Subject: Remote-controlled astronaut robot toy

Hello,

We are a toy brand and want a remote-controlled astronaut robot for children of five and up. It should glide, look as if it walks, turn, spin and dance. It plays music, records a voice, lights its face in seven colours and answers a pat on the head. The arms should swing with the walk, and a child should be able to pose them forward and out to the side.

The remote rides on the robot's back like a life-support pack. It should come off with a pull of 5 to 10 N, and the robot must drive with it on. Our play script has seventeen commands, each with its own key. The remote need not be pointed at the robot, and it runs on AAA cells that parents buy. The robot recharges from a USB-C lead and should give about one hour of ordinary mixed play.

With the remote docked and the arms down, the toy must fit within 125 mm wide, 140 mm deep and 180 mm high, and weigh under 450 g. It runs indoors on tables and hard floors, at 0.15 m/s or more.

Children will lean on it, hold the wheels and force the arms. Allow for a 30 N push on the head, face, ears, pack or arms. A held wheel or a forced arm must not break anything. It has to pass the toy safety rules (EN 71, and EN 62115 for electric toys), so the battery door needs a tool and its screw stays with the door.

We plan 100,000 a year. This is an inexpensive toy, so cost counts in every piece. We have no factory: a contract manufacturer will build it, so it should go together without skilled adjustment. The colours are white with light blue trim.

Regards,
Product manager

## Design

**What the child and the pack ask for**

I plan for 370 g with the remote docked, of which about 90 g is the remote with its cells. The weight is then 3.6 N. A child's 30 N push is eight times that, so hands size the structure and driving does not.

**Keeping a backpack from tipping the robot**

The remote's middle lies 60 mm behind the body's seam. I therefore drive the rear wheels, 16 mm behind the seam, and put free idlers 13.5 mm ahead of it. I estimate the centre of mass 12.3 mm behind the seam and 62 mm up. That is 3.7 mm ahead of the driven axle, so the idlers carry 3.7/29.5 = 13% of the weight. Driving the front pair instead would leave only that 13% for grip.

The lithium cell goes under the face's light box, 20 mm ahead of the seam. At 20 mm behind the seam, its 10 g would cost 10 × 40/370 = 1.1 mm of the 3.7 mm margin.

If the robot rocks back, heel studs 0.8 mm above the floor catch it after 2.7 degrees. The centre of mass has then moved back 2.5 mm, still short of the axle, so it falls forward again.

**Walking with flat soles**

A leg on a single hip pivot, swung 12 degrees, would lift one of its wheels by 29.5 × sin 12° = 6 mm. I use two parallel 28 mm links a leg, which keep the sole level and move each foot 28 × sin 12° = 5.8 mm each way. A rocker across the pelvis sends one leg forward as the other goes back. Pulsing the two wheel motors in turn makes the stride, so a third motor is not needed.

A light spring centres the rocker with 3.9 N at full stride. Its lever there is 4.5 mm, which asks about 0.4 N of each tyre. The body stands on the links and its weight pushes outward, so the real figure is lower, and so is the centring force.

The tyres stand outboard of the links, so the legs want to lean. The link hubs are 7.9 mm long on pins with 0.1 mm play, which gives about 1.5 degrees over two hubs. The gear case clears the floor by 1 mm and loses about half of that. Hubs as short as the 2.4 mm plate would lean about 5 degrees, and the case would drag.

**A drive inside a shoe**

The shoe is 33 mm wide. A 130-size motor with its shaft is 30.5 mm long, so it can't lie across the foot beside gears and a wheel. It lies lengthwise, and a crown gear turns the corner. A worm would do that too, but a pushed wheel could not turn it back.

The stages are 24/8, 26/9, 24/10 and 24/10, or 49.9 to 1. At 10,000 rpm the 19 mm wheel turns at 200 rpm, which is 0.20 m/s. The motor's 0.7 mN m becomes 24 mN m at 70% efficiency, or 2.6 N at the tyre. Rolling and striding need about 0.6 N. With the remote docked, grip allows about 0.8 N a tyre at a friction of 0.5, so grip is the limit.

With the remote in the child's hands, 280 g is left, centred (90 × 60 − 370 × 12.3)/280 = 3 mm ahead of the seam. The driven wheels then carry 10.5/29.5 = 36% of 2.7 N, which leaves 0.24 N of grip a tyre, too little to stride. Before release, the front wheels must therefore be driven too, through the same ratchet, for 2.7 × 0.5/2 = 0.7 N a foot. That costs parts and room in each shoe.

A sprung face ratchet between the last gear and the wheel slips at about 45 mN m either way. That protects the teeth when a child holds or twists a wheel.

Every mesh pairs nylon with acetal. The case is acetal, and its greased holes serve as bearings.

**Arms that swing and give way**

A pin on each shoulder lever runs in a fork on the front hip link. The radii are 6.1 and 3.9 mm, so 12 degrees at the hip becomes about 20 at the arm. A rigid joint would break when posed. The lever therefore takes the arm along through a squeezed O-ring, estimated to slip at 45 mN m. A second O-ring holds the sideways swing of 0 to 45 degrees. A 2.5 mm steel shaft runs through the hip frame into both shoulders.

**An even glow**

Eight RGB lamps sit on a 17 by 20 mm grid. Close behind the lens they would show as dots. I set their board 25.8 mm behind a diffuser film, further than the lamps' pitch, at the back of a white box. A copper foil under the crown senses the pat.

**The pack and its keys**

Magnets would hold the remote, but a loose magnet is a swallowing hazard. Two rigid hooks take the remote by its shell, so its weight doesn't hang on the battery door, and a moulded leaf clicks into a dimple in that door. The leaf presses with about 3.2 N. Over a 45 degree ridge at a friction of 0.35 that holds 3.2 × 1.35/0.65 = 6.7 N, and the remote's weight adds 0.9 N.

One silicone mat with seventeen carbon pills replaces seventeen separate switches. The link is 2.4 GHz radio, since infrared has to be aimed.

**Power and wires**

The 500 mAh cell gives 500/450 = 1.1 hours at an estimated 0.45 A in mixed play. With both wheels held, the draw is about 1.9 A against the cell's 2 A rating. That is too close for an estimate: it has to be measured, and the motors' 0.74 A limits lowered if it is over. Eight wires run through the hollow neck. Two go through each hip with slack, and a rib clamps them to the gearbox.

**Making 100,000 a year**

Shells and trim are injection-moulded ABS, with most walls 1.3 to 1.8 mm thick. The shells are split at their seams with draft both ways. Blue trim is moulded separately, so nothing is painted. Links, rocker and wheels are acetal, tyres and handles are TPE, and the lens is polycarbonate. Pins and axles are cold-headed steel, knurled where they are pressed. Motors, cells, speaker, microphone, switches, O-rings and screws are bought.

**Building and opening it**

1. Each gearbox is loaded from its sides and closed, then gets its links, leg and shoe.
2. The hip frame takes the shaft, rocker, spring, legs, main board and arms.
3. This chassis is laid in the front torso shell. The rear shell and the dock follow.
4. The head closes round the neck after its leads are plugged, and the crown snaps on last.

The pinion, axle and pins are pressed against stops. The shoulder shaft has none, so a jig sets its depth. For service, screws open the head, torso and remote. The legs are screwed too, but stand too close together to open until their pressed hip pins are drawn. The upper arms are glued.

**Check against the brief**

- Size: met, 113 × 126 × 162 mm with the arms down, against 125 × 140 × 180 mm.
- Mass: met, about 370 g against 450 g.
- Speed: met by calculation, 0.20 m/s on a hard floor against 0.15 m/s.
- Play time: 1.1 h in mixed play by calculation. The margin is thin and the current is an estimate, so it is to be tested. Non-stop driving with lamps and sound takes about 0.9 A and lasts little over half an hour.
- Driving with the remote on: should hold on a level floor with gentle starts. With 3.7 mm of margin it is to be tested.
- Walk, turns and arm swing: with the remote docked, the tyres have the grip. With it in the child's hands, the walk and arm swing are missed as modelled, at 0.24 N a tyre against about 0.6 N. A spin is then slowed by slipping tyres: the idlers' scrub takes 2.7 × 0.64 × 0.5 × 29.5 = 25 mN m, and the tyres give 2 × 0.24 × 26 = 12 mN m. Driving the front wheels has to mend the walk and arm swing. It also gives the spin more grip, though the tyres will still scrub sideways. The gait is to be tested both ways.
- Arm posing: met, 96 degrees forward and 45 out. The fists then meet the helmet, so the arms can't be raised overhead.
- Remote's release: 7.6 N by calculation, and about 1 N more from friction at the hooks. Friction varies, so it is to be tested, and the ridge's 0.5 mm bite changed if the pull leaves 5 to 10 N.
- Seventeen keys, AAA cells, USB-C, radio: met.
- Face colours, touch, music and voice: the hardware is there; the firmware is to be tested.
- Held wheel: the ratchet slips; its life is to be tested.
- 30 N push: to be tested. A push 30 mm out on the pack puts under 10 MPa on each hook. It also pulls each dock screw with 30 × 47/4/2 = 176 N, because the screws sit only 4 mm above the dock's lower edge. With 17 N on one driven wheel, the axle sees 17 × 3.7/0.785 = 80 MPa.
- Forced arm: to be tested. Within its range it slips. Against the sideways stop, 30 N at the fist puts 30 × 28.4/5.2 = 164 N on the slot's edges. This and the dock's screws are the weakest places I know of. Before release the dock needs screws higher up and the slot thicker edges, both worked out against the strength of ABS.
- Safety rules: the door needs a screwdriver and keeps its screw. The rest is to be tested.
- Assembly without skilled adjustment: met, with stops for the pressed pins and jigs for the shoulder shaft and the remote's glued dials.
- Cost: not costed. Parts, moulds and assembly need quotes, and the buyer has to name a target price.

Three more weak spots stay open. The balance margin is only 3.7 mm, so hard starts will rock the robot onto its heels; the firmware must keep them under 9.81 × 3.7/62 = 0.59 m/s². The last gear stages have a contact ratio of about 1.3, and 1.1 with all play taken up, so they will be audible, and their noise is to be measured to EN 71-1. With the remote on, the body's weight cancels most of the centring force, so friction may leave the feet apart when the robot stops; a last motor pulse or a stiffer spring must close them.

design.py (build123d, millimetres) builds the pieces and their assembly, and ends with product, the parts list, where each made piece names the folder of its shop programs. Its other words: bodies: what moves as one, the first standing still; joins: how the copies of a body hold; joints: a tree, each at 0 in the pose drawn; stops: copies that meet at the end of a range; loops: pins that close a linkage; couples: gears, screws, belts and cables; followers: pushed along until they touch; rolls: how it runs on the floor; springs: their two ends; cables: drawn only; order: each copy with the way it comes from, and how far; show: about six seconds of the product at work; along: threaded on before the wire is fixed; bends: pressed aside as the other moves; yearly: how many are made in a year; spec: the ratings, loads, sizes and flows of such a product; drives: what moves each axis. Part 1 of 4:

FILE: design.py
"""Remote-controlled astronaut robot toy, with its remote docked on its back."""

import math
from functools import cache
from itertools import accumulate

from build123d import *


BASE = (Align.CENTER, Align.CENTER, Align.MIN)
DRAFT = 0.7  # degrees, on bosses, ribs and pockets
LEAN = 0.016  # draft of the shells at their seams, mm a mm
PLAY = 0.12  # round a trim piece in its opening

# Thread-forming screws and their bosses
SCREW_D, SCREW_HEAD_D, SCREW_HEAD_H = 2.3, 4.4, 1.9
PILOT_D, CLEAR_D, BOSS_D = 1.85, 2.6, 4.8
WELL_D, WELL_WALL, WELL_FLOOR = 4.9, 1.1, 1.5


# ---------------------------------------------------------------- sculpted bodies
def oval(angle, n):
    """A point of the unit oval of fullness n: 2 is a circle, 6 nearly a square."""
    c, s = math.cos(angle), math.sin(angle)
    r = (abs(c) ** n + abs(s) ** n) ** (-1 / n)
    return r * c, r * s


def moved_in(rings, inset, closed, ends):
    """Sections moved inward by inset, square to the surface. An "open" end keeps its plane, a "shut" one sinks."""
    axis = tuple(sum(rings[-1], Vector()) - sum(rings[0], Vector()))
    k = max(range(3), key=lambda i: abs(axis[i]))
    way = Vector(*[math.copysign(i == k, axis[k]) for i in range(3)])

    def heading(before, here, after):
        return sum(((b - a).normalized() / (b - a).length for a, b in ((before, here), (here, after)) if (b - a).length), Vector())

    out, last = [], len(rings) - 1
    for i, ring in enumerate(rings):
        count, middle, row = len(ring), sum(ring, Vector()) / len(ring), []
        for j, p in enumerate(ring):
            sides = (ring[j - 1], ring[(j + 1) % count]) if closed else (ring[max(j - 1, 0)], ring[min(j + 1, count - 1)])
            normal = heading(sides[0], p, sides[1]).cross(heading(rings[max(i - 1, 0)][j], p, rings[min(i + 1, last)][j])).normalized()
            normal *= math.copysign(1, normal.dot(p - middle))
            if i in (0, last):
                across = normal - way * normal.dot(way)
                shut = ends[i == last] == "shut"
                normal = across + way * (1 if i else -1) if shut else across / across.dot(across)
            row.append(p - normal * inset)
        out.append(row)
    return out


def lofted(rings, closed, between=1):
    """A smooth body through rings of points; between: steps from each ring to the next."""
    if between > 1:
        run = [0, *accumulate(math.sqrt(sum((q - p).length for p, q in zip(a, b))) for a, b in zip(rings, rings[1:]))]
        lines = [Edge.make_spline(list(line), parameters=run).geom_adaptor() for line in zip(*rings)]
        stations = [a + (b - a) * k / between for a, b in zip(run, run[1:]) for k in range(between)] + run[-1:]
        rings = [[Vector(line.Value(t)) for line in lines] for t in stations]
    wires = []
    for ring in rings:
        curve = Edge.make_spline(ring, periodic=closed, parameters=list(range(len(ring) + closed)))
        wires.append(Wire([curve] if closed else [curve, Edge.make_line(ring[-1], ring[0])]))
    return Solid.make_loft(wires)


@cache
def dome(rows, side, inset=0.0, count=40):
    """A half body from the seam y = 0 toward side. Rows: depth, half width, below, above, fullness below, fullness above."""
    rings = []
    for depth, half, below, above, n_below, n_above in rows:
        ring = []
        for k in range(count):
            angle = 2 * math.pi * k / count - math.pi / 2
            upper = math.sin(angle) > 0
            u, v = oval(angle, n_above if upper else n_below)
            ring.append(Vector(half * u, side * depth, (above if upper else below) * v))
        rings.append(ring)
    return lofted(moved_in(rings, inset, True, ("open", "shut")) if inset else rings, True, 2)


@cache
def column(rows, across, side, inset=0.0, ends=("open", "open"), count=16):
    """An upright half body on one side of the seam plane, which lies square to across ("x" or "y").
    Rows: z, the two ends of the seam line, depth from the seam, fullness."""
    rings = []
    for z, start, end, depth, n in rows:
        middle, half, flat = (start + end) / 2, (end - start) / 2, []
        for k in range(count + 1):
            u, v = oval(math.pi * k / count, n)
            flat.append((middle + u * (half - min(LEAN * depth * v, half / 4)), depth * v))
        step = depth * math.pi / count
        flat = [(end + LEAN * step, -step), *flat, (start - LEAN * step, -step)]  # on past the seam, to be cut there
        rings.append([Vector(side * v, u, z) if across == "x" else Vector(u, side * v, z) for u, v in flat])
    body = lofted(moved_in(rings, inset, False, ends) if inset else rings, False)
    return (body & beyond(across, 0, side)).solid()


# ---------------------------------------------------------------- plain features
def plane_at(axis, at):
    """The sketch plane square to an axis: it shows (y, z) for "x", (x, z) for "y" and (x, y) for "z"."""
    return {"x": Plane.YZ.offset(at), "y": Plane.XZ.offset(-at), "z": Plane.XY.offset(at)}[axis]


def along(axis, length=1.0):
    return Vector(*[length * (axis == name) for name in "xyz"])


def block(x0, x1, y0, y1, z0, z1):
    return Solid.make_box(abs(x1 - x0), abs(y1 - y0), abs(z1 - z0), Plane((min(x0, x1), min(y0, y1), min(z0, z1))))


def beyond(axis, at, side):
    """All that lies on one side of a plane."""
    return block(*[v for name in "xyz" for v in ((at, at + side * 300) if name == axis else (-300, 300))])


def prism(outline, axis, start, end, draft=0.0):
    """A sketch drawn out along an axis; with draft it narrows toward end."""
    with BuildPart() as drawn:
        extrude(plane_at(axis, start) * outline, abs(end - start), dir=along(axis, math.copysign(1, end - start)), taper=draft)
    return drawn.part


def post(axis, at, start, end, d, draft=DRAFT):
    """A round boss, pin or hole, d across at start; it widens toward end by the draft."""
    length, frame = abs(end - start), Plane(plane_at(axis, start).from_local_coords(at), z_dir=along(axis, end - start))
    return Solid.make_cone(d / 2, d / 2 + length * math.tan(math.radians(draft)), length, frame) if draft else Solid.make_cylinder(d / 2, length, frame)


def rib(axis, u0, u1, v0, v1, start, end, draft=DRAFT):
    """A rib or pad of that section at start; it widens toward end by the draft."""
    grow = abs(end - start) * math.tan(math.radians(draft))
    (u0, u1), (v0, v1) = sorted((u0, u1)), sorted((v0, v1))
    corners = lambda g, at: Wire.make_polygon([plane_at(axis, at).from_local_coords(p) for p in ((u0 - g, v0 - g), (u1 + g, v0 - g), (u1 + g, v1 + g), (u0 - g, v1 + g))])
    return Solid.make_loft([corners(0, start), corners(grow, end)], ruled=True)


def tapered(outline, axis, start, end, grow=0.0, draft=DRAFT):
    """A ruled body through outline(grow), which widens from start toward end by the draft."""
    more = abs(end - start) * math.tan(math.radians(draft))
    return Solid.make_loft([(plane_at(axis, at) * outline(g)).face().outer_wire() for at, g in ((start, grow), (end, grow + more))], ruled=True)


def turned(profile, axis="z", at=(0, 0)):
    """A body of revolution from (radius, height) corners."""
    with BuildPart() as body:
        with BuildSketch(Plane.XZ):
            Polygon(*profile, align=None)
        revolve(axis=Axis.Z)
    return Plane(plane_at(axis, 0).from_local_coords(at), z_dir=along(axis)).location * body.part.solid()


def pad(width, height, radius=0.0, at=(0, 0), angle=0.0):
    """A rectangle with round corners, or a slot where the radius is half its height."""
    with BuildSketch() as outline:
        with Locations(Location(at, angle)):
            if not radius:
                Rectangle(width, height)
            elif 2 * radius < min(width, height) - 1e-6:
                RectangleRounded(width, height, radius)
            else:
                SlotOverall(max(width, height), min(width, height), rotation=90 * (height > width))
    return outline.sketch


def shape(corners, grow=0.0):
    """An outline through (u, v) or (u, v, radius) corners, grown all round."""
    points = [Vector(*c[:2]) for c in corners]
    count = len(points)
    turn = math.copysign(1, sum(points[k - 1].cross(points[k]).Z for k in range(count)))
    edges, marks = [], []
    for k, corner in enumerate(corners):
        into, out = (points[k] - points[k - 1]).normalized(), (points[(k + 1) % count] - points[k]).normalized()
        mitre = (into + out).cross(Vector(0, 0, turn)) / (1 + into.dot(out))
        tip, convex = points[k] + mitre * grow, math.copysign(1, turn * into.cross(out).Z)
        radius = max(corner[2] + convex * grow, 0.05) if len(corner) > 2 else 0
        reach, inward = radius * math.sqrt(max(mitre.dot(mitre) - 1, 0)), -convex * mitre.normalized()
        marks.append((tip - into * reach, tip + inward * radius * (mitre.length - 1), tip + out * reach))
    for k, (a, b, c) in enumerate(marks):
        edges.append(Edge.make_line(marks[k - 1][2], a))
        if (c - a).length > 1e-6:
            edges.append(Edge.make_three_point_arc(a, b, c))
    face = Face(Wire(edges))
    return face if face.normal_at().Z > 0 else -face


def both_sides(corners):
    """The corners of a symmetric outline from those of its right half."""
    return [*corners, *[(-c[0], *c[1:]) for c in reversed(corners) if c[0]]]


def line_band(corners, width):
    """A narrow strip along a line through (u, v) or (u, v, radius) corners."""
    points, sides = [Vector(*c[:2]) for c in corners], ([], [])
    for k, p in enumerate(points):
        into = (p - points[k - 1] if k else points[1] - p).normalized()
        out = (points[k + 1] - p).normalized() if k < len(points) - 1 else into
        mitre = (into + out).cross(Vector(0, 0, 1)) / (1 + into.dot(out))
        for sign, side in zip((1, -1), sides):
            q = p + mitre * (sign * width / 2)
            side.append((q.X, q.Y, *[r + sign * math.copysign(width / 2, into.cross(out).Z) for r in corners[k][2:]]))
    return shape(sides[0] + sides[1][::-1])


def pilot(axis, at, mouth, end):
    """The drafted hole in which a screw forms its thread."""
    return post(axis, at, mouth, end, PILOT_D + 0.05, -0.65)


def well(axis, at, floor, mouth, grow=0.0):
    """The hollow in which a screw's head sits."""
    return post(axis, at, floor - math.copysign(grow, mouth - floor), mouth, WELL_D + 2 * grow, 0.6)


def other_hand(part):
    with BuildPart() as mirrored:
        add(part.mirror(Plane.YZ))
    return mirrored.part


# ---------------------------------------------------------------- the skin
HEAD_Z, HEAD_WALL = 108, 1.8
HEAD_SEAM = (0, 49.6, 37.0, 52.3, 4.1, 2.68)
HEAD_FRONT = (HEAD_SEAM, (8, 49.45, 36.85, 51.85, 4.09, 2.68), (16, 49.25, 36.65, 50.7, 4.1, 2.74), (23, 48.95, 36.35, 48.85, 4.17, 2.89), (29, 48.45, 35.75, 46.3, 4.33, 3.14),
              (34, 47.55, 34.6, 43.2, 4.55, 3.5), (38, 45.8, 32.8, 39.7, 4.7, 3.9), (41, 42.0, 30.4, 35.9, 4.7, 4.1), (43.4, 35.6, 27.2, 31.3, 4.5, 4.1),
              (45.1, 26.8, 22.6, 25.3, 4.1, 3.8), (46.1, 16.8, 15.9, 17.3, 3.4, 3.2), (46.52, 8.4, 8.4, 9.1, 2.7, 2.7), (46.64, 2.5, 2.5, 2.7, 2.3, 2.3))
HEAD_REAR = (HEAD_SEAM, (8, 49.45, 36.85, 52.0, 4.08, 2.68), (16, 49.3, 36.6, 51.0, 4.05, 2.73), (23, 48.9, 36.1, 49.3, 4.0, 2.8), (29, 48.1, 35.1, 46.7, 3.95, 2.9),
             (35, 46.4, 33.0, 42.6, 3.85, 3.05), (40, 43.7, 29.9, 37.5, 3.7, 3.15), (44, 39.6, 25.8, 31.5, 3.5, 3.2), (47, 33.8, 20.8, 24.8, 3.3, 3.1),
             (49, 26.0, 15.4, 17.9, 3.1, 3.0), (50.1, 16.5, 9.6, 11.0, 2.8, 2.8), (50.5, 8.5, 4.9, 5.6, 2.5, 2.5), (50.62, 3, 1.8, 2, 2.3, 2.3))

TORSO_WALL, TORSO_TOP = 1.8, 70.9
TORSO_ROWS = ((22, 29.0, 22.6, 25.5), (29, 30.0, 26.9, 28.4), (36, 30.3, 29.1, 29.8), (43, 29.8, 29.6, 29.9), (50, 28.5, 28.7, 29.2),
              (57, 27.0, 27.0, 28.1), (64, 25.6, 25.1, 26.6), (69, 24.3, 23.4, 25.2), (74, 22.0, 21.0, 23.0))  # z, half width, front, back
TORSO_FULL = {-1: 2.45, 1: 2.9}

SHOULDER_Z, ARM_WALL = 61, 1.4
ARM_ROWS = ((-33.6, 38.2, 41.4, 2.2, 2.1), (-33.1, 35.6, 43.8, 5.2, 2.2), (-31.6, 33.5, 46.0, 7.9, 2.35), (-29, 32.0, 47.8, 9.8, 2.5), (-25, 31.3, 49.1, 10.9, 2.6),
            (-20, 31.0, 49.3, 11.1, 2.7), (-14, 30.1, 48.1, 10.6, 2.7), (-8, 28.9, 46.3, 9.7, 2.7), (-2, 27.9, 43.9, 8.8, 2.7), (2.5, 27.7, 41.7, 7.7, 2.6),
            (5.8, 28.1, 39.4, 6.3, 2.45), (8, 29.1, 37.1, 4.4, 2.25), (9.2, 31.3, 34.5, 1.7, 2.1))  # z from the shoulder, inner x, outer x, half depth, fullness

LEG_X, LEG_WALL = 17.5, 1.5
LEG_ROWS = ((7, -27.3, 30.0, 16.8, 15.3), (13, -27.5, 30.2, 16.6, 15.3), (19, -27.2, 29.6, 15.9, 15.3), (25, -25.3, 27.7, 14.8, 15.2),
            (31, -22.4, 24.6, 13.2, 14.9), (35, -19.4, 21.4, 11.9, 14.6), (39, -15.4, 17.0, 10.4, 14.2))  # z, front, back, outward, inward
LEG_FULL = {1: 3.3, -1: 3.5}
SHOE_ROWS = ((2.8, -33.6, 35.2, 16.2, 14.7), (4.2, -34.7, 36.3, 17.1, 15.6), (6.5, -35.0, 36.6, 17.3, 15.8), (9, -34.9, 36.5, 17.3, 15.8), (11.5, -34.4, 35.9, 17.2, 15.7),
             (13.5, -33.2, 34.7, 17.0, 15.6), (15, -31.3, 33.1, 16.8, 15.5), (16.2, -28.8, 31.0, 16.6, 15.4))
SHOE_FULL = 3.2

REMOTE_AT, REMOTE_WALL = (0, 60, 45.5), 1.7
REMOTE_SEAM = (0, 45.0, 34.8, 34.8, 3.6, 3.6)
REMOTE_FRONT = (REMOTE_SEAM, (4.5, 44.85, 34.7, 34.65, 3.6, 3.6), (8.5, 44.3, 34.3, 34.0, 3.6, 3.6), (11.7, 43.2, 33.5, 32.7, 3.65, 3.65), (14.2, 41.6, 32.3, 30.9, 3.7, 3.7),
                (15.8, 39.7, 31.0, 28.8, 3.8, 3.8), (16.5, 37.8, 29.8, 26.8, 3.9, 3.9))
REMOTE_BACK = (REMOTE_SEAM, (5, 44.85, 34.65, 34.65, 3.6, 3.6), (9.5, 44.3, 34.0, 34.0, 3.6, 3.6), (13.5, 43.1, 32.5, 32.6, 3.65, 3.65), (16.6, 41.2, 30.2, 30.4, 3.7, 3.7),
               (18.6, 38.9, 27.4, 27.8, 3.8, 3.8), (19.5, 36.4, 24.4, 25.0, 3.9, 3.9))


def head_skin(side, inset=0.0):
    return dome(HEAD_FRONT if side < 0 else HEAD_REAR, side, inset)


def torso_skin(side, inset=0.0):
    return column(tuple((z, -half, half, front if side < 0 else back, TORSO_FULL[side]) for z, half, front, back in TORSO_ROWS), "y", side, inset)


def arm_skin(side, inset=0.0):
    return column(ARM_ROWS, "y", side, inset, ("shut", "shut"), 12)


def leg_skin(side, inset=0.0):
    return column(tuple((z, front, back, out if side > 0 else inward, LEG_FULL[side]) for z, front, back, out, inward in LEG_ROWS), "x", side, inset)


def shoe_skin(side, inset=0.0):
    return column(tuple((z, front, back, out if side > 0 else inward, SHOE_FULL) for z, front, back, out, inward in SHOE_ROWS), "x", side, inset)


def remote_skin(side, inset=0.0):
    return dome(REMOTE_FRONT if side > 0 else REMOTE_BACK, side, inset)


def seam_face(skin, side):
    return skin.faces().sort_by(Axis.Y)[0 if side > 0 else -1]


LIP_H, LIP_FROM, LIP_PLAY = 1.2, 0.85, 0.08  # tongue and rebate along a seam


def tongue(skin, side, wall):
    """The lip that stands out from a shell's seam."""
    with BuildPart() as lip:
        extrude(seam_face(skin(side, LIP_FROM), side) - seam_face(skin(side, wall), side), LIP_H, dir=(0, -side, 0))
    return lip.part


def rebate(skin, side):
    with BuildPart() as step:
        extrude(seam_face(skin(side, LIP_FROM - LIP_PLAY), side), LIP_H + 2 * LIP_PLAY, dir=(0, side, 0))
    return step.part


def layer(region, skin):
    """What of a region lies outside a skin: it cuts a groove or recess of even depth."""
    return region.cut(skin)


# ---------------------------------------------------------------- head (origin: its middle, HEAD_Z above the floor)
WINDOW = both_sides([(0, 30.3, 250), (40.9, 26.4, 9.3), (40.3, -24.4, 8.5)])
LENS_WALL, LENS_BACK, LENS_FLANGE, FLANGE_T = 1.6, -35.6, 1.2, 1.2
FILM_T = 0.2
FILM_Y = LENS_BACK + FLANGE_T
EYE_X, EYE_Z, EYE_W, EYE_H, EYE_R, EYE_T = 23.2, 1.3, 7.8, 16.6, 3.2, 0.5
EYE_Y, EYE_TURN = -44.95, 6  # its seat is square to the lens there
BROW = [(29.2, 27.0), (28.8, 31.2, 5), (21.2, 37.2, 6), (20.6, 46, 30), (22.6, 53)]  # groove from the window over the crown
GROOVE_W, GROOVE_DEEP = 0.8, 0.45
CHIN_X, CHIN_Z, CHIN_L = 26, -26.6, 12
HEAD_SCREWS = [(x * s, z) for x, z in ((25, 34.6), (27, -29.6)) for s in (1, -1)]
HEAD_BOSS_Y = -12  # where the front bosses meet the rear wells
NECK, NECK_WALL, NECK_FLANGE, NECK_TOP = (14, 10), 1.7, 2.2, 74.8  # half axes of the keyed oval neck
REFLECTOR_SCREWS, REFLECTOR_LUG_W = [(0, 33.8), (0, -29.2)], 20
REFLECTOR_BACK, REFLECTOR_WALL, REFLECTOR_Z = -8.4, 1.2, 2  # the lamps stand 24 behind the film, more than their pitch
REFLECTOR_MOUTH, REFLECTOR_THROAT = (76, 48), (67, 39)
FACE_BOARD, FACE_BOARD_TAB, FACE_SCREW_X, BOARD_T = (79.6, 42), (14, 8), 36.4, 1.0  # the tab shuts the cell in
LAMP_GRID = (17, 20)  # two rows of four
CELL, CELL_FROM, FOAM_T, CELL_RIB = (32, 20, 9), 3.3, 1.0, (1.2, 14, 6)  # under the reflector, where it balances the remote; rib: thickness, length, height
CELL_PAD, CELL_PAD_PITCH = (24, 7), 8.5  # two strips hold the cell, and a third keeps its front edge off the reflector's screw
PORT_BOARD, PORT_BOARD_Y, PORT_BOARD_Z, PORT_SCREWS = (42, 25), 42.9, 9, [(s * 10.5, 8.5) for s in (1, -1)]
USB_Z, USB_MOUTH = 2.5, (9.6, 4.9)  # upright USB-C receptacle: mouth 8.94 x 3.26, 4.3 over its legs
SWITCH_Z, SLIDER, SLIDER_H, SLIDER_WING = 14.5, (5.6, 7.6), 4, (12, 4.6, 1.1)

EAR_R, EAR_Y, EAR_FACE, EAR_BASE, EAR_WALL, EAR_DRUM = 26.8, -4.2, 51.4, 46.2, 1.4, 44.2
EAR_PROFILE = [(19.5, EAR_FACE), (20.6, 50.9), (21.2, 49.9), (23.0, 49.7), (23.7, 49.1), (EAR_R - 0.3, EAR_BASE + 0.3)]
EAR_HOLLOW = [(19.6, 49.3), (21.4, 48.4), (22.9, 48.1), (EAR_R - EAR_WALL - 0.3, 45.7)]
EAR_SLOT, EAR_SLOT_PITCH, EAR_SLOT_TILT, EAR_SLOT_DEEP, EAR_VENT_L = (12.6, 2.9), 6.2, 60, 1.1, 7.5
EAR_RIBS, EAR_RIB_PITCH, EAR_RIB_W, EAR_RIB_TOP = 5, 7.6, 3.2, 48.3
EAR_FOOT, EAR_FOOT_HALF, EAR_FOOT_TOP, EAR_SHELF = (37, 38.3), 4, 30.8, (28.8, 30.1)  # feet that the shells trap
EAR_STOP_X, EAR_STOP_Y, EAR_STOP_Z = 42.4, 28.3, 5  # ribs behind the front and rear of its rim
SPEAKER_X, SPEAKER_D, SPEAKER_RIM, SPEAKER_H = 48.3, 28, 1.1, 5
CLAMP_X, CLAMP_T, CLAMP_SCREW_Z = 44.3, 1.3, 18.6

CROWN = both_sides([(0, -27.2, 60), (16.8, -25.6, 5), (15.4, -13, 25), (19.6, 3, 20), (17.5, 14.5, 6), (0, 15.6, 60)])
CROWN_T = 1.3
CROWN_HOOK_X, CROWN_HOOK_W, CROWN_HOOK_T, CROWN_CATCH_Z, CROWN_BARB, CROWN_HOOK_ROOT = 9.3, 6, 1.1, 44.5, 0.5, 49.6
FOIL, FOIL_AT, FOIL_TILT = (12, 13, 0.1), (0, -11, 49.2), 8  # on a land inside the shell, under the crown


def window(grow=0.0):
    return shape(WINDOW, grow)


def window_opening(grow=0.0):
    return tapered(window, "y", LENS_BACK + 2, -47.5, PLAY + 0.03 + grow, -1)


def ear_outline(grow=0.0):
    return pad(2 * (EAR_R - EAR_Y + grow), 2 * (EAR_R + grow), EAR_R + grow)


def neck_outline(grow=0.0):
    return Face(Wire([Edge.make_ellipse(NECK[0] + grow, NECK[1] + grow)]))


def head_openings(side, grow=0.0):
    """The notches in a head shell's rim: ears, neck and crown."""
    stops = block(0.05 - EAR_DRUM, EAR_DRUM - 0.05, -50, 50, -EAR_STOP_Z - 3, EAR_STOP_Z + 3)
    notches = [prism(ear_outline(PLAY + grow), "x", s * 40, s * 60).cut(stops) for s in (1, -1)]
    notches.append(prism(neck_outline(PLAY + grow), "z", -45, -30))
    half = CROWN_HOOK_X - 0.1 + grow
    return [*notches, rib("y", -half - 2.4, half + 2.4, CROWN_HOOK_ROOT - 0.2 - grow, 60, side * (CROWN_HOOK_W / 2 + 0.3 + grow), -2 * side)]


def ear_shelves(side):
    """Notched shelves that hold the ears' feet, stops behind their rims, and the ribs under which the crown's hooks catch."""
    with BuildPart() as shelves:
        add([rib("y", s * 34.5, s * 50, t * EAR_SHELF[0], t * EAR_SHELF[1], 0, side * 45, 0.55) for s in (1, -1) for t in (1, -1)])
        add([block(s * (EAR_FOOT[0] - 0.08), s * (EAR_FOOT[1] + 0.08), 0, side * (EAR_FOOT_HALF + 0.3), -40, 40) for s in (1, -1)], mode=Mode.SUBTRACT)
        add([rib("y", s * EAR_STOP_X, s * 50, z - 0.7, z + 0.7, side * EAR_STOP_Y, side * 48, 0.55) for s in (1, -1) for z in (EAR_STOP_Z, -EAR_STOP_Z)])
        add([rib("y", s * (CROWN_HOOK_X + 0.25), s * (CROWN_HOOK_X + 1.45), CROWN_CATCH_Z + 0.07, 55, 0, side * 36, 0.55) for s in (1, -1)])
    return shelves.part.solids()


def foil_place():
    return Location(FOIL_AT, (FOIL_TILT, 0, 0))


def make_head_front():
    inside = [*ear_shelves(-1), tapered(window, "y", LENS_BACK, -48, 1.6), *[rib("y", s * 30, s * 50, 22, 30, LENS_BACK - 0.3, -48) for s in (1, -1)]]
    inside += [post("y", at, HEAD_BOSS_Y, -48, BOSS_D, 0.6) for at in HEAD_SCREWS]
    inside += [rib("y", x - 0.6, x + 0.6, z, 1.6 * z, HEAD_BOSS_Y - 1.5, -48, 0.6) for x, z in HEAD_SCREWS]
    inside += [post("y", at, FILM_Y, -48, BOSS_D) for at in REFLECTOR_SCREWS]
    inside.append(foil_place() * block(-FOIL[0] / 2 - 1, FOIL[0] / 2 + 1, -FOIL[1] - 3, FOIL[1] / 2 + 0.5, 0, 4))
    grooves = [prism(line_band([(s * c[0], *c[1:]) for c in BROW], GROOVE_W), "y", -2, -50) for s in (1, -1)]
    grooves += [prism(pad(CHIN_L, GROOVE_W, GROOVE_W / 2, (s * CHIN_X, CHIN_Z)), "y", -36, -50) for s in (1, -1)]
    with BuildPart() as shell:
        add(head_skin(-1))
        add([layer(groove, head_skin(-1, GROOVE_DEEP)) for groove in grooves], mode=Mode.SUBTRACT)
        add(head_openings(-1), mode=Mode.SUBTRACT)
        add(head_skin(-1, HEAD_WALL).cut(*inside), mode=Mode.SUBTRACT)
        add(tongue(head_skin, -1, HEAD_WALL).cut(*head_openings(-1)))
        add(window_opening(), mode=Mode.SUBTRACT)
        add([pilot("y", at, HEAD_BOSS_Y, HEAD_BOSS_Y - 18) for at in HEAD_SCREWS], mode=Mode.SUBTRACT)
        add([pilot("y", at, FILM_Y, FILM_Y - 5.3) for at in REFLECTOR_SCREWS], mode=Mode.SUBTRACT)
    return shell.part


def head_wells(grow=0.0):
    return [well("y", at, HEAD_BOSS_Y + WELL_FLOOR, 55, grow) for at in HEAD_SCREWS]


def make_head_rear():
    tubes = [post("y", at, HEAD_BOSS_Y - 0.8, 55, WELL_D + 2 * WELL_WALL, 0.6) for at in HEAD_SCREWS]
    webs = [rib("y", x - (0.6 if z > 0 else 3), x + (0.6 if z > 0 else 3), z, 1.6 * z, LIP_H + 1, 55, 0.6) for x, z in HEAD_SCREWS]
    bosses = [post("y", at, PORT_BOARD_Y, 55, BOSS_D) for at in PORT_SCREWS]
    wing_w, wing_h, wing_t = SLIDER_WING
    with BuildPart() as shell:
        add(head_skin(1))
        add(head_skin(1, HEAD_WALL).cut(*ear_shelves(1), *tubes, *webs, *bosses), mode=Mode.SUBTRACT)
        add([pilot("y", at, PORT_BOARD_Y, PORT_BOARD_Y + 5.7) for at in PORT_SCREWS], mode=Mode.SUBTRACT)
        with BuildSketch(plane_at("y", PORT_BOARD_Y)):
            add(pad(*USB_MOUTH, 0.7, (0, USB_Z)))
            add(pad(SLIDER[0] + SLIDE_TRAVEL + 0.4, SLIDER[1] + 0.4, 1.2, (0, SWITCH_Z)))
        extrude(amount=-10, mode=Mode.SUBTRACT)
        add(prism(pad(wing_w + SLIDE_TRAVEL + 0.6, wing_h + 0.6, 1, (0, SWITCH_Z)), "y", PORT_BOARD_Y + 2, PORT_BOARD_Y + SLIDE[2] + wing_t + 0.25), mode=Mode.SUBTRACT)  # seat of the slider's wings
        add(rebate(head_skin, 1), mode=Mode.SUBTRACT)
        add(head_openings(1), mode=Mode.SUBTRACT)
        add([tube & beyond("y", LIP_H + 2 * LIP_PLAY, -1) for tube in tubes])
        add(head_wells(), mode=Mode.SUBTRACT)
        add([post("y", at, HEAD_BOSS_Y - 1, 0, CLEAR_D, 0) for at in HEAD_SCREWS], mode=Mode.SUBTRACT)
        add([post("y", at, HEAD_BOSS_Y, HEAD_BOSS_Y - 1, BOSS_D + 0.15, 8) for at in HEAD_SCREWS], mode=Mode.SUBTRACT)  # the bosses spigot into the wells
    return shell.part


def eye_place(s):
    return Plane((s * EYE_X, EYE_Y, EYE_Z), x_dir=(math.cos(math.radians(EYE_TURN)), s * math.sin(math.radians(EYE_TURN)), 0),
                 z_dir=(s * math.sin(math.radians(EYE_TURN)), -math.cos(math.radians(EYE_TURN)), 0))


def make_face_lens():
    with BuildPart() as lens:
        add(head_skin(-1, 0.15))
        add(prism(window(), "y", LENS_BACK, -50, 1), mode=Mode.INTERSECT)
        extrude(plane_at("y", LENS_BACK) * window(LENS_FLANGE), FLANGE_T, dir=(0, 1, 0))
        add(head_skin(-1, 0.15 + LENS_WALL) & prism(window(-1.3), "y", FILM_Y, -50, 1), mode=Mode.SUBTRACT)
        for s in (1, -1):  # flat seats of the eyes
            extrude(eye_place(s) * pad(EYE_W + 0.2, EYE_H + 0.2, EYE_R + 0.1), 2, mode=Mode.SUBTRACT)
    return lens.part


def make_eye():
    """An opaque mask that keeps the light out of the eye."""
    with BuildPart() as eye:
        extrude(pad(EYE_W, EYE_H, EYE_R), EYE_T)
    return eye.part


def lamp_outline():
    """The lens's flange, with a lug for each of the reflector's screws."""
    with BuildSketch() as outline:
        add(window(LENS_FLANGE))
        for x, z in REFLECTOR_SCREWS:
            add(pad(REFLECTOR_LUG_W, 13, 3.2, (x, z - math.copysign(3.3, z))))
        with Locations(*REFLECTOR_SCREWS):
            Circle(CLEAR_D / 2, mode=Mode.SUBTRACT)
    return outline.sketch


def make_diffuser():
    with BuildPart() as film:
        extrude(lamp_outline(), FILM_T)
    return film.part


def funnel(grow, start, end):
    mouth = pad(REFLECTOR_MOUTH[0] + 2 * grow, REFLECTOR_MOUTH[1] + 2 * grow, 9 + grow, (0, REFLECTOR_Z - 0.5))
    throat = pad(REFLECTOR_THROAT[0] + 2 * grow, REFLECTOR_THROAT[1] + 2 * grow, 4 + grow, (0, REFLECTOR_Z))
    return Solid.make_loft([(plane_at("y", y) * face).face().outer_wire() for y, face in ((start, mouth), (end, throat))], ruled=True)


def cell_seat():
    """The middle of the cell's seat on the reflector's sloping underside; z points away from the wall."""
    front = Vector(0, FILM_Y + FILM_T + 0.5, REFLECTOR_Z - 0.5 - REFLECTOR_MOUTH[1] / 2 - 0.8)
    slope = (Vector(0, REFLECTOR_BACK, REFLECTOR_Z - REFLECTOR_THROAT[1] / 2 - 0.8) - front).normalized()
    return Plane(front + slope * (CELL_FROM + CELL[1] / 2), x_dir=(1, 0, 0), z_dir=(0, slope.Z, -slope.Y)).location


def make_reflector():
    """A white light box, which the face board shuts behind; two ribs under it flank the cell."""
    front, screws = FILM_Y + FILM_T, [(s * FACE_SCREW_X, REFLECTOR_Z) for s in (1, -1)]
    (thick, length, high), side, low = CELL_RIB, CELL[0] / 2 + 0.5, REFLECTOR_Z - REFLECTOR_MOUTH[1] / 2
    with BuildPart() as reflector:
        extrude(plane_at("y", front) * lamp_outline(), REFLECTOR_WALL, dir=(0, 1, 0))
        add(funnel(0.8, front + 0.5, REFLECTOR_BACK))
        add([post("y", at, REFLECTOR_BACK, front + 0.5, BOSS_D - 0.4, 0.55) for at in screws])
        add([rib("y", s * side, s * (side + thick), low - high, low + 3, front + length, front, 0.55) for s in (1, -1)])
        add(funnel(-0.4, front, REFLECTOR_BACK), mode=Mode.SUBTRACT)
        add([pilot("y", at, REFLECTOR_BACK, REFLECTOR_BACK - 6) for at in screws], mode=Mode.SUBTRACT)
    return reflector.part


def make_face_board():
    x, y, tab = FACE_BOARD[0] / 2, FACE_BOARD[1] / 2, FACE_BOARD_TAB[0] / 2
    with BuildPart() as board:
        with BuildSketch():
            add(shape(both_sides([(tab, -y - FACE_BOARD_TAB[1], 2), (tab, -y, 1.5), (x, -y, 5), (x, y, 5)])))
            with GridLocations(2 * FACE_SCREW_X, 1, 2, 1):
                Circle(2.7 / 2, mode=Mode.SUBTRACT)
        extrude(amount=BOARD_T)
    return board.part


def make_port_board():
    with BuildPart() as board:
        with BuildSketch():
            RectangleRounded(*PORT_BOARD, 3)
            with Locations(*[(x, z - PORT_BOARD_Z) for x, z in PORT_SCREWS]):
                Circle(2.7 / 2, mode=Mode.SUBTRACT)
            with Locations(*[(k * SLIDE_PITCH, SWITCH_Z - PORT_BOARD_Z) for k in (-1, 0, 1)]):
                Circle(0.9 / 2, mode=Mode.SUBTRACT)
        extrude(amount=BOARD_T)
    return board.part


def make_slider():
    """The knob of the power switch, at the back of the helmet; its wings keep it in the shell."""
    with BuildPart() as slider:
        add(tapered(lambda g: pad(SLIDER[0] + 2 * g, SLIDER[1] + 2 * g, 1 + g), "z", 0, SLIDER_H, 0, -1))
        extrude(pad(*SLIDER_WING[:2], 0.8), SLIDER_WING[2])
        with BuildSketch(Plane.XY.offset(SLIDER_H)):  # grip lines
            with GridLocations(1.8, 1, 2, 1):
                Rectangle(0.6, SLIDER[1] - 2)
        extrude(amount=-0.3, mode=Mode.SUBTRACT)
        extrude(pad(SLIDE_LEVER[0] - 0.04, SLIDE_LEVER[1] - 0.04), SLIDE_LEVER[2] - 0.1, mode=Mode.SUBTRACT)
    return slider.part


def ear_slots(length, count):
    return [pad(length, EAR_SLOT[1] - 0.6 * (length < EAR_SLOT[0]), (EAR_SLOT[1] - 0.6 * (length < EAR_SLOT[0])) / 2, (EAR_Y + (k - (count - 1) / 2) * EAR_SLOT_PITCH, -0.3), EAR_SLOT_TILT) for k in range(count)]


@cache
def make_left_ear():
    floor, back, centre = EAR_HOLLOW[0][1], EAR_BASE - EAR_WALL, (EAR_Y, 0)
    screws = [(EAR_Y, s * CLAMP_SCREW_Z) for s in (1, -1)]
    with BuildPart() as ear:
        add(tapered(ear_outline, "x", EAR_BASE, EAR_DRUM, -0.07, 1))
        add(turned([(0, back), (0, EAR_FACE), *EAR_PROFILE, (EAR_R - 0.3, back)], "x", centre))
        for k in range(EAR_RIBS):  # ribs on the crescent behind the disc
            z = (k - EAR_RIBS // 2) * EAR_RIB_PITCH
            start, end = EAR_Y + math.sqrt(24 ** 2 - z * z), -EAR_Y + math.sqrt((EAR_R - 0.6) ** 2 - (abs(z) + EAR_RIB_W / 2) ** 2)
            add(prism(pad(end - start, EAR_RIB_W, 0.9, ((start + end) / 2, z)), "x", EAR_BASE - 0.2, EAR_RIB_TOP, 10))
        add(tapered(ear_outline, "x", back, EAR_DRUM, -EAR_WALL - 0.05, 1), mode=Mode.SUBTRACT)
        add(turned([(0, back - 0.5), (0, floor), *EAR_HOLLOW, (EAR_HOLLOW[-1][0], back - 0.5)], "x", centre), mode=Mode.SUBTRACT)
        for t in (1, -1):
            add(rib("x", -EAR_FOOT_HALF, EAR_FOOT_HALF, t * (EAR_R - EAR_WALL + 0.12), t * (EAR_R - 0.15), EAR_FOOT[0], EAR_DRUM, 0.5))
            add(block(*EAR_FOOT, -EAR_FOOT_HALF, EAR_FOOT_HALF, t * (EAR_R - 0.5), t * EAR_FOOT_TOP))
        r = SPEAKER_D / 2  # seat of the speaker
        add(turned([(r - 1.8, floor + 0.3), (r - 1.8, SPEAKER_X), (r + 0.1, SPEAKER_X), (r + 0.15, SPEAKER_X - 1.5), (r + 1.1, SPEAKER_X - 1.5), (r + 1.2, floor + 0.3)], "x", centre))
        add([post("x", at, CLAMP_X, floor + 0.3, BOSS_D) for at in screws])
        add([pilot("x", at, CLAMP_X, floor + 0.5) for at in screws], mode=Mode.SUBTRACT)
        add([prism(slot, "x", EAR_FACE, EAR_FACE - EAR_SLOT_DEEP, 10) for slot in ear_slots(EAR_SLOT[0], 4)], mode=Mode.SUBTRACT)
        add([prism(slot, "x", EAR_FACE, floor - 0.2) for slot in ear_slots(EAR_VENT_L, 2)], mode=Mode.SUBTRACT)
    return ear.part


def make_right_ear():
    return other_hand(make_left_ear())


def make_speaker_clamp():
    r, reach = SPEAKER_D / 2, SPEAKER_X - SPEAKER_RIM - CLAMP_X
    with BuildPart() as clamp:
        with BuildSketch():
            Circle(r + 0.6)
            SlotCenterToCenter(2 * CLAMP_SCREW_Z, 6.4, rotation=90)
            with GridLocations(1, 2 * CLAMP_SCREW_Z, 1, 2):
                Circle(CLEAR_D / 2, mode=Mode.SUBTRACT)
        extrude(amount=-CLAMP_T)
        with BuildSketch():
            Circle(r - 0.1)
        extrude(amount=reach, taper=1)
        add(post("z", (0, 0), -CLAMP_T, reach, 2 * (r - 1.6), 1), mode=Mode.SUBTRACT)
    return clamp.part


def make_crown():
    x, t, z = CROWN_HOOK_X, CROWN_HOOK_T, CROWN_CATCH_Z
    hook = [(x - t - 0.1, 52.5), (x - t, z - 2), (x - 0.2, z - 2), (x + 0.2 + CROWN_BARB, z - 0.4), (x + 0.2 + CROWN_BARB, z), (x, z), (x, CROWN_HOOK_ROOT), (x + 0.25 + CROWN_BARB, CROWN_HOOK_ROOT), (x + 0.3 + CROWN_BARB, 52.5)]
    plan = prism(shape(CROWN), "z", 44, 56, 3)
    rear, front = [(plan & head_skin(side, -CROWN_T)).cut(head_skin(side, -0.03)).solid() for side in (1, -1)]
    with BuildPart() as crown:
        add(rear.fuse(front, tol=0.005))
        sides = rib("z", -20, 20, -CROWN_HOOK_W / 2, CROWN_HOOK_W / 2, z - 3, 53, 0.6)
        add([prism(shape([(s * u, v) for u, v in hook]), "y", -5, 5) & sides for s in (1, -1)])
    return crown.part


def make_touch_foil():
    with BuildPart() as foil:
        Box(*FOIL, align=(Align.CENTER, Align.CENTER, Align.MAX))
    return foil.part


def make_speaker():
    r = SPEAKER_D / 2
    with BuildPart() as speaker:
        with BuildSketch(Plane.XZ):  # cone, gasket, basket and magnet
            Polygon((0, -0.9), (4.8, -1.7), (r - 2, -0.5), (r - 2, 0), (r, 0), (r, -SPEAKER_RIM), (r - 2.3, -SPEAKER_RIM), (r - 2.6, -3.1), (6.75, -3.1), (6.75, -SPEAKER_H), (0, -SPEAKER_H), align=None)
        revolve(axis=Axis.Z)
        with Locations((0, -9, -3.1)):
            Box(5.2, 3.6, 0.8, align=(Align.CENTER, Align.CENTER, Align.MAX))  # terminals
    return speaker.part


# ---------------------------------------------------------------- hip linkage (origin: on the floor, under the seam)
HIP_Z, LINK_L, HIP_SWING = SHOULDER_Z, 28, 12
LINK_Y = (-10, 7)  # front and rear link of each leg
LINK_X, LINK_T, LINK_W, EYE_D = 16.3, 2.4, 4.6, 5.2
HUB_L, LINK_RIB, LINK_PLAY = 7.9, (1.8, 4.2), 0.15  # long hubs and a rib keep the leg upright: it leans 1.5 degrees in its play
HUB_X = LINK_X + LINK_T - HUB_L
PIN_D, PIN_L, IDLER_PIN_L, PIN_HEAD_D, PIN_HEAD_T = 2, 11.5, 7, 3.8, 0.8
PIN_RUN, PIN_TIGHT = PIN_D + 0.1, PIN_D - 0.018  # the pins are knurled, and are pressed to the floors of their holes
ROCKER_DROP, ROCKER_BALL, ROCKER_HUB, ROCKER_POST, ROCKER_TAIL = 21, 4.6, 3.6, 4.4, 10
ROCKER_T, ROCKER_ARM = 3, (8, 3.2)  # the arms are this wide at the post and at the balls
ROCKER_Z, ROCKER_REACH = HIP_Z - ROCKER_DROP, LINK_X + LINK_T / 2
SPRING_LUG_Y, HOOK_HOLE_D, NOSE = 12, 1.2, (1.8, 1.2, 1.4)  # each hook of the spring goes through a hole and round a nose: width, length, thickness
CENTRING_WIRE, CENTRING_D, CENTRING_COILS, CENTRING_FREE = 0.4, 3.4, 8.5, 9.1  # 3.2 N, and 3.9 N at full stride, which with the weight's help asks 0.25 N of a tyre
CENTRING_L = SPRING_LUG_Y - LINK_Y[0] - ROCKER_TAIL  # inside its hooks, from the edge of one hole to the edge of the other
WING_Z, FRAME_T, BAR_X, BAR_H = (45, 51), 2.4, 5.6, 4.8
FRAME_Y, FRAME_SCREWS = -3.9, [(s * 22.7, 47.5) for s in (1, -1)]
SHAFT_D, SHAFT_L, SHAFT_END = 2.5, 56, 0.3  # it runs across the frame and into both shoulders
JOURNAL_D, JOURNAL_END, JOURNAL_ROOT, JOURNAL_FLANGE, JOURNAL_FLANGE_D = 6, 20.3, 30, (23.8, 25.05), 8.6
LEVER_X, LEVER_R, LEVER_PLATE, LEVER_L = 19, 3.9, 1.2, 4.6
RING_X, RING_BORE, RING_CORD, RING_GROOVE = 22, 4.5, 1, (4.6, 1.4)  # an O-ring, squeezed by a quarter


def link(outline, rib_end):
    """A plate with a hub at each end and a rib between them, both on its inner side (-x)."""
    width, height = LINK_RIB
    with BuildPart() as body:
        with BuildSketch(Plane.YZ):
            with Locations((0, -LINK_L / 2)):
                Rectangle(LINK_W, LINK_L)
            with Locations((0, 0), (0, -LINK_L)):
                Circle(EYE_D / 2)
            add(outline)
        extrude(amount=LINK_T / 2, both=True)
        add([post("x", (0, z), LINK_T / 2 - HUB_L, -LINK_T / 2, EYE_D - 0.2, 0.6) for z in (0, -LINK_L)])
        add(rib("x", -width / 2, width / 2, 0, -rib_end, -LINK_T / 2 - height, -LINK_T / 2))
        add([bore(PIN_RUN, LINK_T / 2 - HUB_L, LINK_T / 2, axis="x", at=(0, z)) for z in (0, -LINK_L)], mode=Mode.SUBTRACT)
    return body.part


def make_rear_link():
    return link([], LINK_L)


@cache
def make_left_front_link():
    """It also takes the rocker's ball in a window, and the arm lever's pin in a fork."""
    fork, cheek = -LINK_Y[0] - LEVER_R, ROCKER_BALL / 2 + 2
    cheeks = shape(both_sides([(LINK_W / 2 - 0.2, 1.5 - LINK_L), (cheek, -ROCKER_DROP - 3, 1.5), (cheek, 1.8 - ROCKER_DROP, 1.5), (LINK_W / 2 - 0.2, 4.2 - ROCKER_DROP)]))
    with BuildPart() as body:
        add(link([cheeks, pad(fork + 1.6, LINK_W, 0.8, ((fork + 1.6) / 2, 0))], ROCKER_DROP - 3))
        with BuildSketch(Plane.YZ):
            add(pad(ROCKER_BALL + 0.15, ROCKER_BALL + 1, 1.4, (0, -ROCKER_DROP - 0.3)))
            add(pad(6, PIN_RUN, PIN_RUN / 2, (fork + 1.7, 0)))
        extrude(amount=LINK_T / 2, both=True, mode=Mode.SUBTRACT)
    return body.part


def make_right_front_link():
    return other_hand(make_left_front_link())


def headed_pin(length, head_d):
    with BuildPart() as pin:
        Cylinder(PIN_D / 2, length, align=(Align.CENTER, Align.CENTER, Align.MAX))
        chamfer(pin.edges().sort_by(Axis.Z)[0], 0.3)
        Cylinder(head_d / 2, PIN_HEAD_T, align=BASE)
        fillet(pin.edges().sort_by(Axis.Z)[-1], 0.3)
    return pin.part


def make_pivot_pin():
    return headed_pin(PIN_L, PIN_HEAD_D)


def make_idler_pin():
    return headed_pin(IDLER_PIN_L, PIN_HEAD_D)


def make_shoulder_shaft():
    with BuildPart() as shaft:
        Cylinder(SHAFT_D / 2, SHAFT_L)
        chamfer(shaft.edges().filter_by(GeomType.CIRCLE), SHAFT_END)
    return shaft.part

def make_rocker():
    (root, tip), (nose_w, nose_l, nose_t) = [w / 2 for w in ROCKER_ARM], NOSE
    with BuildPart() as rocker:
        with BuildSketch():
            add(shape([(-ROCKER_REACH, -tip), (0, -root), (ROCKER_REACH, -tip), (ROCKER_REACH, tip), (0, root), (-ROCKER_REACH, tip)]))
        extrude(amount=ROCKER_T / 2, both=True)
        with BuildSketch():  # the tail, for the spring's hook
            add(pad(CENTRING_D + 1.2, ROCKER_TAIL, 0.5, (0, ROCKER_TAIL / 2)))
            add(pad(nose_w, 2 * nose_l, 0.4, (0, ROCKER_TAIL)))
            with Locations((0, ROCKER_TAIL - HOOK_HOLE_D / 2)):
                Circle(HOOK_HOLE_D / 2, mode=Mode.SUBTRACT)
        extrude(amount=nose_t / 2, both=True)
        Cylinder(root + 0.5, ROCKER_HUB)
        with GridLocations(2 * ROCKER_REACH, 1, 2, 1):
            Sphere(ROCKER_BALL / 2)
        add(bore(ROCKER_POST + 0.2, -ROCKER_HUB / 2, ROCKER_HUB / 2, 0.3), mode=Mode.SUBTRACT)
    return rocker.part


def coil(outer, wire, length):
    with BuildPart() as spring:
        Cylinder(outer / 2, length, align=BASE)
        Cylinder(outer / 2 - wire, length, align=BASE, mode=Mode.SUBTRACT)
    return spring.part


def make_centring_spring():
    return coil(CENTRING_D, CENTRING_WIRE, CENTRING_L)


def frame_holes(s):
    """One side's holes for the link pins and the shoulder shaft."""
    floor = LINK_X + LINK_T + LINK_PLAY - PIN_L
    return [*[post("x", (y, HIP_Z), s * floor, s * (LINK_X + 3), PIN_TIGHT, 0) for y in LINK_Y], post("x", (0, SHOULDER_Z), s * (BAR_X - 1), s * (LINK_X + 3), SHAFT_D - 0.018, 0)]


def make_hip_frame():
    side, bar, back, beam = LINK_X - 0.6, HUB_X - LINK_PLAY, FRAME_Y + FRAME_T, ROCKER_Z + ROCKER_HUB / 2 + 0.1
    middle, half, (nose_w, nose_l, nose_t) = FRAME_Y + 0.9, BAR_H / 2 - 0.15, NOSE
    with BuildPart() as frame:
        with BuildSketch(plane_at("y", FRAME_Y)):
            add(shape(both_sides([(side, beam + 0.5, 1), (side, HIP_Z + 3, 1)])))
            add(pad(2 * FRAME_SCREWS[0][0], WING_Z[1] - WING_Z[0], 0, (0, sum(WING_Z) / 2)))
        extrude(amount=-FRAME_T)
        add([post("y", at, FRAME_Y - 0.8, back, 7, 0) for at in FRAME_SCREWS])
        for end in (LINK_Y[0] - 2.8, MAIN_BOARD_Y):  # bars that carry the link pins and the main board
            add([rib("y", s * (BAR_X + 0.15), s * (bar - 0.12), HIP_Z - half, HIP_Z + half, end, middle, 0.55) for s in (1, -1)])
        add([rib("y", s * (bar - 1), s * (side - 0.2), SHOULDER_Z - half + 0.05, SHOULDER_Z + half - 0.05, 2.6, middle, 0.55) for s in (1, -1)])  # seats of the shoulder shaft
        add(rib("y", -2.5, 2.5, beam + 0.1, beam + 3.4, LINK_Y[0] - 3, middle, 0.6))
        add(prism(shape([(LINK_Y[0] - 2, beam + 3), (middle, beam + 3), (middle, beam + 9)]), "x", -0.8, 0.8))  # gusset over the rocker's post
        add(rib("y", -1.5, 1.5, beam + 0.2, beam + 3.3, MAIN_BOARD_Y, middle, 0.6))
        with BuildSketch(Plane.YZ):  # the spring's lug
            add(shape([(SPRING_LUG_Y, ROCKER_Z - 2.2, 0.4), (MAIN_BOARD_Y - 0.2, ROCKER_Z - 2.2, 1), (MAIN_BOARD_Y - 0.2, beam + 1), (SPRING_LUG_Y, beam + 1)]))
            add(pad(2 * nose_l, nose_w, 0.4, (SPRING_LUG_Y, ROCKER_Z)))
            with Locations((SPRING_LUG_Y + HOOK_HOLE_D / 2, ROCKER_Z)):
                Circle(HOOK_HOLE_D / 2, mode=Mode.SUBTRACT)
        extrude(amount=nose_t / 2, both=True)
        add(post("z", (0, LINK_Y[0]), ROCKER_Z - ROCKER_HUB / 2 - 0.1, beam + 0.5, ROCKER_POST, 0))
        add(post("z", (0, LINK_Y[0]), ROCKER_Z - 3, beam + 2.5, PILOT_D, 0), mode=Mode.SUBTRACT)
        add([*frame_holes(1), *frame_holes(-1), *[pilot("y", at, MAIN_BOARD_Y, MAIN_BOARD_Y - 5.5) for at in MAIN_SCREWS]], mode=Mode.SUBTRACT)
        add([post("y", at, FRAME_Y - 1, back, CLEAR_D, 0) for at in FRAME_SCREWS], mode=Mode.SUBTRACT)
        add([post("y", at, FRAME_Y, FRAME_Y - 0.8, BOSS_D + 0.12, 8) for at in FRAME_SCREWS], mode=Mode.SUBTRACT)
    return frame.part


def make_arm_lever():
    """A cup that takes the arm along by the friction of its O-ring, with a crank pin."""
    with BuildPart() as lever:
        with BuildSketch():
            Circle(JOURNAL_FLANGE_D / 2)
            with Locations((LEVER_R, 0)):
                Circle(1.4)
        extrude(amount=LEVER_PLATE)
        add(post("z", (0, 0), LEVER_L, LEVER_PLATE, JOURNAL_FLANGE_D - 0.15))
        add(turned([(0, LEVER_PLATE), (JOURNAL_D / 2 + 0.05, LEVER_PLATE), (JOURNAL_D / 2 + 0.05, LEVER_L - 0.5), (JOURNAL_D / 2 + 0.35, LEVER_L), (0, LEVER_L)]), mode=Mode.SUBTRACT)
        add(bore(SHAFT_D + 0.2, 0, LEVER_PLATE), mode=Mode.SUBTRACT)
        add(post("z", (LEVER_R, 0), 0, -LINK_T - 0.1, PIN_D, 0))
        chamfer(lever.edges().sort_by(Axis.Z)[0], 0.3)
    return lever.part


def make_friction_ring():
    with BuildPart() as ring:
        Torus((RING_BORE + RING_CORD) / 2, RING_CORD / 2)
    return ring.part


# ---------------------------------------------------------------- torso (origin: on the floor, under the seam)
LEG_TOP, LEG_SLOPE, HIP_GAP, CROTCH_Z = 23.45, 0.435, 1.15, 26.5  # the legs end in a V: its height at x = 0, and its slope
PELVIS = both_sides([((CROTCH_Z - LEG_TOP - HIP_GAP) / LEG_SLOPE, CROTCH_Z, 8), (40, LEG_TOP + HIP_GAP + 40 * LEG_SLOPE), (40, TORSO_TOP)])
HIP_REACH = LINK_L * math.sin(math.radians(HIP_SWING)) + EYE_D / 2 + 0.06
HIP_OPENING = (6.5, 23.9, LINK_Y[0] - HIP_REACH, LINK_Y[1] + HIP_REACH)  # its ends stop the gearbox's lugs, and the motor's leads pass under its inner edge
YOKE, YOKE_DEEP = both_sides([(0, 51.1, 60), (14, 52.2, 4), (23.2, 67.5), (23.2, 76)]), 0.75
BELT_Z, BELT_FROM, BELT_W = 40.6, 18, 0.7
COLLAR = both_sides([(6.2, 56.3, 7.5), (12.4, 66, 9), (16.6, 69.0), (16.6, 72)])
COLLAR_PROUD, COLLAR_T, COLLAR_BACK, COLLAR_SLOT, MIC_Z = 0.35, 2.6, -14.6, (13, 1.7), 64.6
KEY_Z, KEY, KEY_R, KEY_FACE, KEY_SEAT, KEY_FLANGE_T, KEY_FREE, KEY_TRAVEL = 43.4, (12, 12.6), 4.4, -30.1, -26.3, 1.0, 0.3, 0.25
DIMPLE_Z = 34
SHOULDER_BOSS_D, SHOULDER_X = 12, 26.7
CROTCH_SCREW, CROTCH_BOSS_Y = (0, 32.05), -12
BUTTON_BOARD_Y, BUTTON_SCREWS, BUTTON_BOARD_Z = -17.4, [(s * 9.8, 52.6) for s in (1, -1)], (38.6, 68.6)
MIC_D, MIC_H, BOOT_L, MIC_PORT = 6, 2.7, 3.5, (4.6, 1.55)
DOCK, DOCK_Z, DOCK_R, DOCK_SEAT, DOCK_BACK, DOCK_WALL = (44, 24.2), 48.1, 4, 23.5, 40.3, 1.4
DOCK_SCREWS, DOCK_LUG_L = [(s * 25.6, 40) for s in (1, -1)], 6
BACK_PLATE, BACK_PLATE_T = both_sides([(19, 57), (19, TORSO_TOP - 0.2, 2)]), 1.8
HOOK_X, HOOK_W, HOOK_Z, HOOK_T, HOOK_L, HOOK_LEAD, HOOK_STUB = 12, 12, 59.85, 2.2, 2.4, 0.9, 2.2  # they take the remote by its shell, at the top of the door's opening
DETENT_W, DETENT_ROOT, DETENT_Z, DETENT_SLOT, DETENT_BITE = 6, 54.5, 43.3, 1.5, 0.5  # it lets the remote go at about 7 N
MAIN_BOARD_Y, MAIN_BOARD_T, MAIN_BOARD, MAIN_BOARD_Z, MAIN_SCREWS = 14.8, 1.2, (36, 28), 51.6, [(s * 8.1, HIP_Z) for s in (1, -1)]
DOOR_T = 1.5


def pelvis(side, inset=0.0):
    return tapered(lambda g: shape(PELVIS, g), "y", side * 33, 0, -inset - 33 * math.tan(math.radians(0.6)), 0.6)


def trunk(side, inset=0.0):
    return (torso_skin(side, inset) & pelvis(side, min(inset, 1.7))).solid()


def torso_openings(side, grow=0.0):
    """The notches in a torso shell's rim: hips, shoulder bearings and the neck's bore."""
    x0, x1, y0, y1 = HIP_OPENING
    floor = prism(shape(both_sides([(0, LEG_TOP + HIP_GAP + 2.4 + grow), (40, LEG_TOP + HIP_GAP + 2.4 + grow + 40 * LEG_SLOPE), (40, 15)])), "y", -30, 30)
    end, lean = (y0 if side < 0 else y1) + side * grow, 0.25
    cuts = [prism(shape([(s * (x0 - lean - grow), -side), (s * (x0 - grow), end, 2.5), (s * (x1 + grow), end, 0.6), (s * (x1 + lean + grow), -side)]), "z", 20, 45) & floor for s in (1, -1)]
    cuts += [post("x", (0, SHOULDER_Z), s * 20, s * 35, JOURNAL_D + 0.25 + 2 * grow, 0) for s in (1, -1)]
    cuts += [post("x", (0, SHOULDER_Z), s * 20, s * (JOURNAL_FLANGE[1] + 0.15 + grow), JOURNAL_FLANGE_D + 0.5 + 2 * grow, 0) for s in (1, -1)]
    return [*cuts, prism(neck_outline(grow - NECK_WALL), "z", 68, 80)]


def neck_and_shoulders(side):
    parts = [prism(neck_outline(), "z", TORSO_TOP - 1, NECK_TOP - 0.5), prism(neck_outline(NECK_FLANGE), "z", 70, NECK_TOP) & rib("y", -20, 20, NECK_TOP - 1.3, NECK_TOP - 0.15, side * 14, 0, 0.6)]
    width = rib("y", 0.09 - SHOULDER_X, SHOULDER_X - 0.09, 50, 70, side * 7, 0)
    parts += [post("x", (0, SHOULDER_Z), s * 23.6, s * 30, SHOULDER_BOSS_D, 0) & width for s in (1, -1)]
    return [part & beyond("y", 0, side) for part in parts]


def belt(side, start):
    return [layer(rib("y", s * start, s * 40, BELT_Z - BELT_W / 2, BELT_Z + BELT_W / 2, 0, side * 35, 0.6), torso_skin(side, GROOVE_DEEP)) for s in (1, -1)]


def key_outline(grow=0.0):
    return pad(KEY[0] + 2 * grow, KEY[1] + 2 * grow, KEY_R + grow, (0, KEY_Z))


def collar_notch(grow=0.0):
    """The collar's opening, and behind it the room in which it is lifted into place."""
    return tapered(lambda g: shape(COLLAR, g), "y", grow - NECK[1] - 0.8, -35, PLAY - 0.1 + grow, 0.55)


def make_torso_front():
    inside = [tapered(key_outline, "y", KEY_SEAT, -32, 1.5)]
    inside += [post("y", at, BUTTON_BOARD_Y, -32, BOSS_D) for at in BUTTON_SCREWS]
    inside += [post("y", CROTCH_SCREW, CROTCH_BOSS_Y, -32, BOSS_D), rib("y", -1.7, 1.7, 25, CROTCH_SCREW[1] - 1, CROTCH_BOSS_Y - 1.2, -32)]
    for x, z in FRAME_SCREWS:
        inside += [post("y", (x, z), FRAME_Y, -32, BOSS_D), rib("y", x, 1.5 * x, z - 0.6, z + 0.6, FRAME_Y - 1.5, -32)]
    with BuildPart() as shell:
        add(trunk(-1))
        add([layer(tapered(lambda g: shape(YOKE, g), "y", -2, -35, -0.25), torso_skin(-1, YOKE_DEEP)), *belt(-1, BELT_FROM)], mode=Mode.SUBTRACT)
        add(neck_and_shoulders(-1))
        add(trunk(-1, TORSO_WALL).cut(*inside), mode=Mode.SUBTRACT)
        add(torso_openings(-1), mode=Mode.SUBTRACT)
        add([collar_notch(), prism(key_outline(0.2), "y", KEY_SEAT + 1, -35)], mode=Mode.SUBTRACT)
        add(layer(prism(pad(1.6, 3, 0.8, (0, DIMPLE_Z)), "y", -26, -35), torso_skin(-1, GROOVE_DEEP)), mode=Mode.SUBTRACT)
        add([pilot("y", at, BUTTON_BOARD_Y, BUTTON_BOARD_Y - 7.5) for at in BUTTON_SCREWS], mode=Mode.SUBTRACT)
        add([pilot("y", at, FRAME_Y, FRAME_Y - 13) for at in FRAME_SCREWS], mode=Mode.SUBTRACT)
        add(pilot("y", CROTCH_SCREW, CROTCH_BOSS_Y, -25.5), mode=Mode.SUBTRACT)
    return shell.part


def dock_outline(grow=0.0):
    return pad(DOCK[0] + 2 * grow, DOCK[1] + 2 * grow, DOCK_R + grow, (0, DOCK_Z))


def dock_lug(at, grow=0.0):
    r = WELL_D / 2 + WELL_WALL + grow
    return pad(2.5 + 2 * r, 2 * r, r, (at[0] - math.copysign(1.25, at[0]), at[1]))


def back_recess(grow=0.0):
    """The dock's flat seat, which runs out at the top."""
    x = DOCK[0] / 2 + 0.2
    return shape(both_sides([(x, DOCK_Z - DOCK[1] / 2 - 0.2, DOCK_R), (x, 80)]), grow)
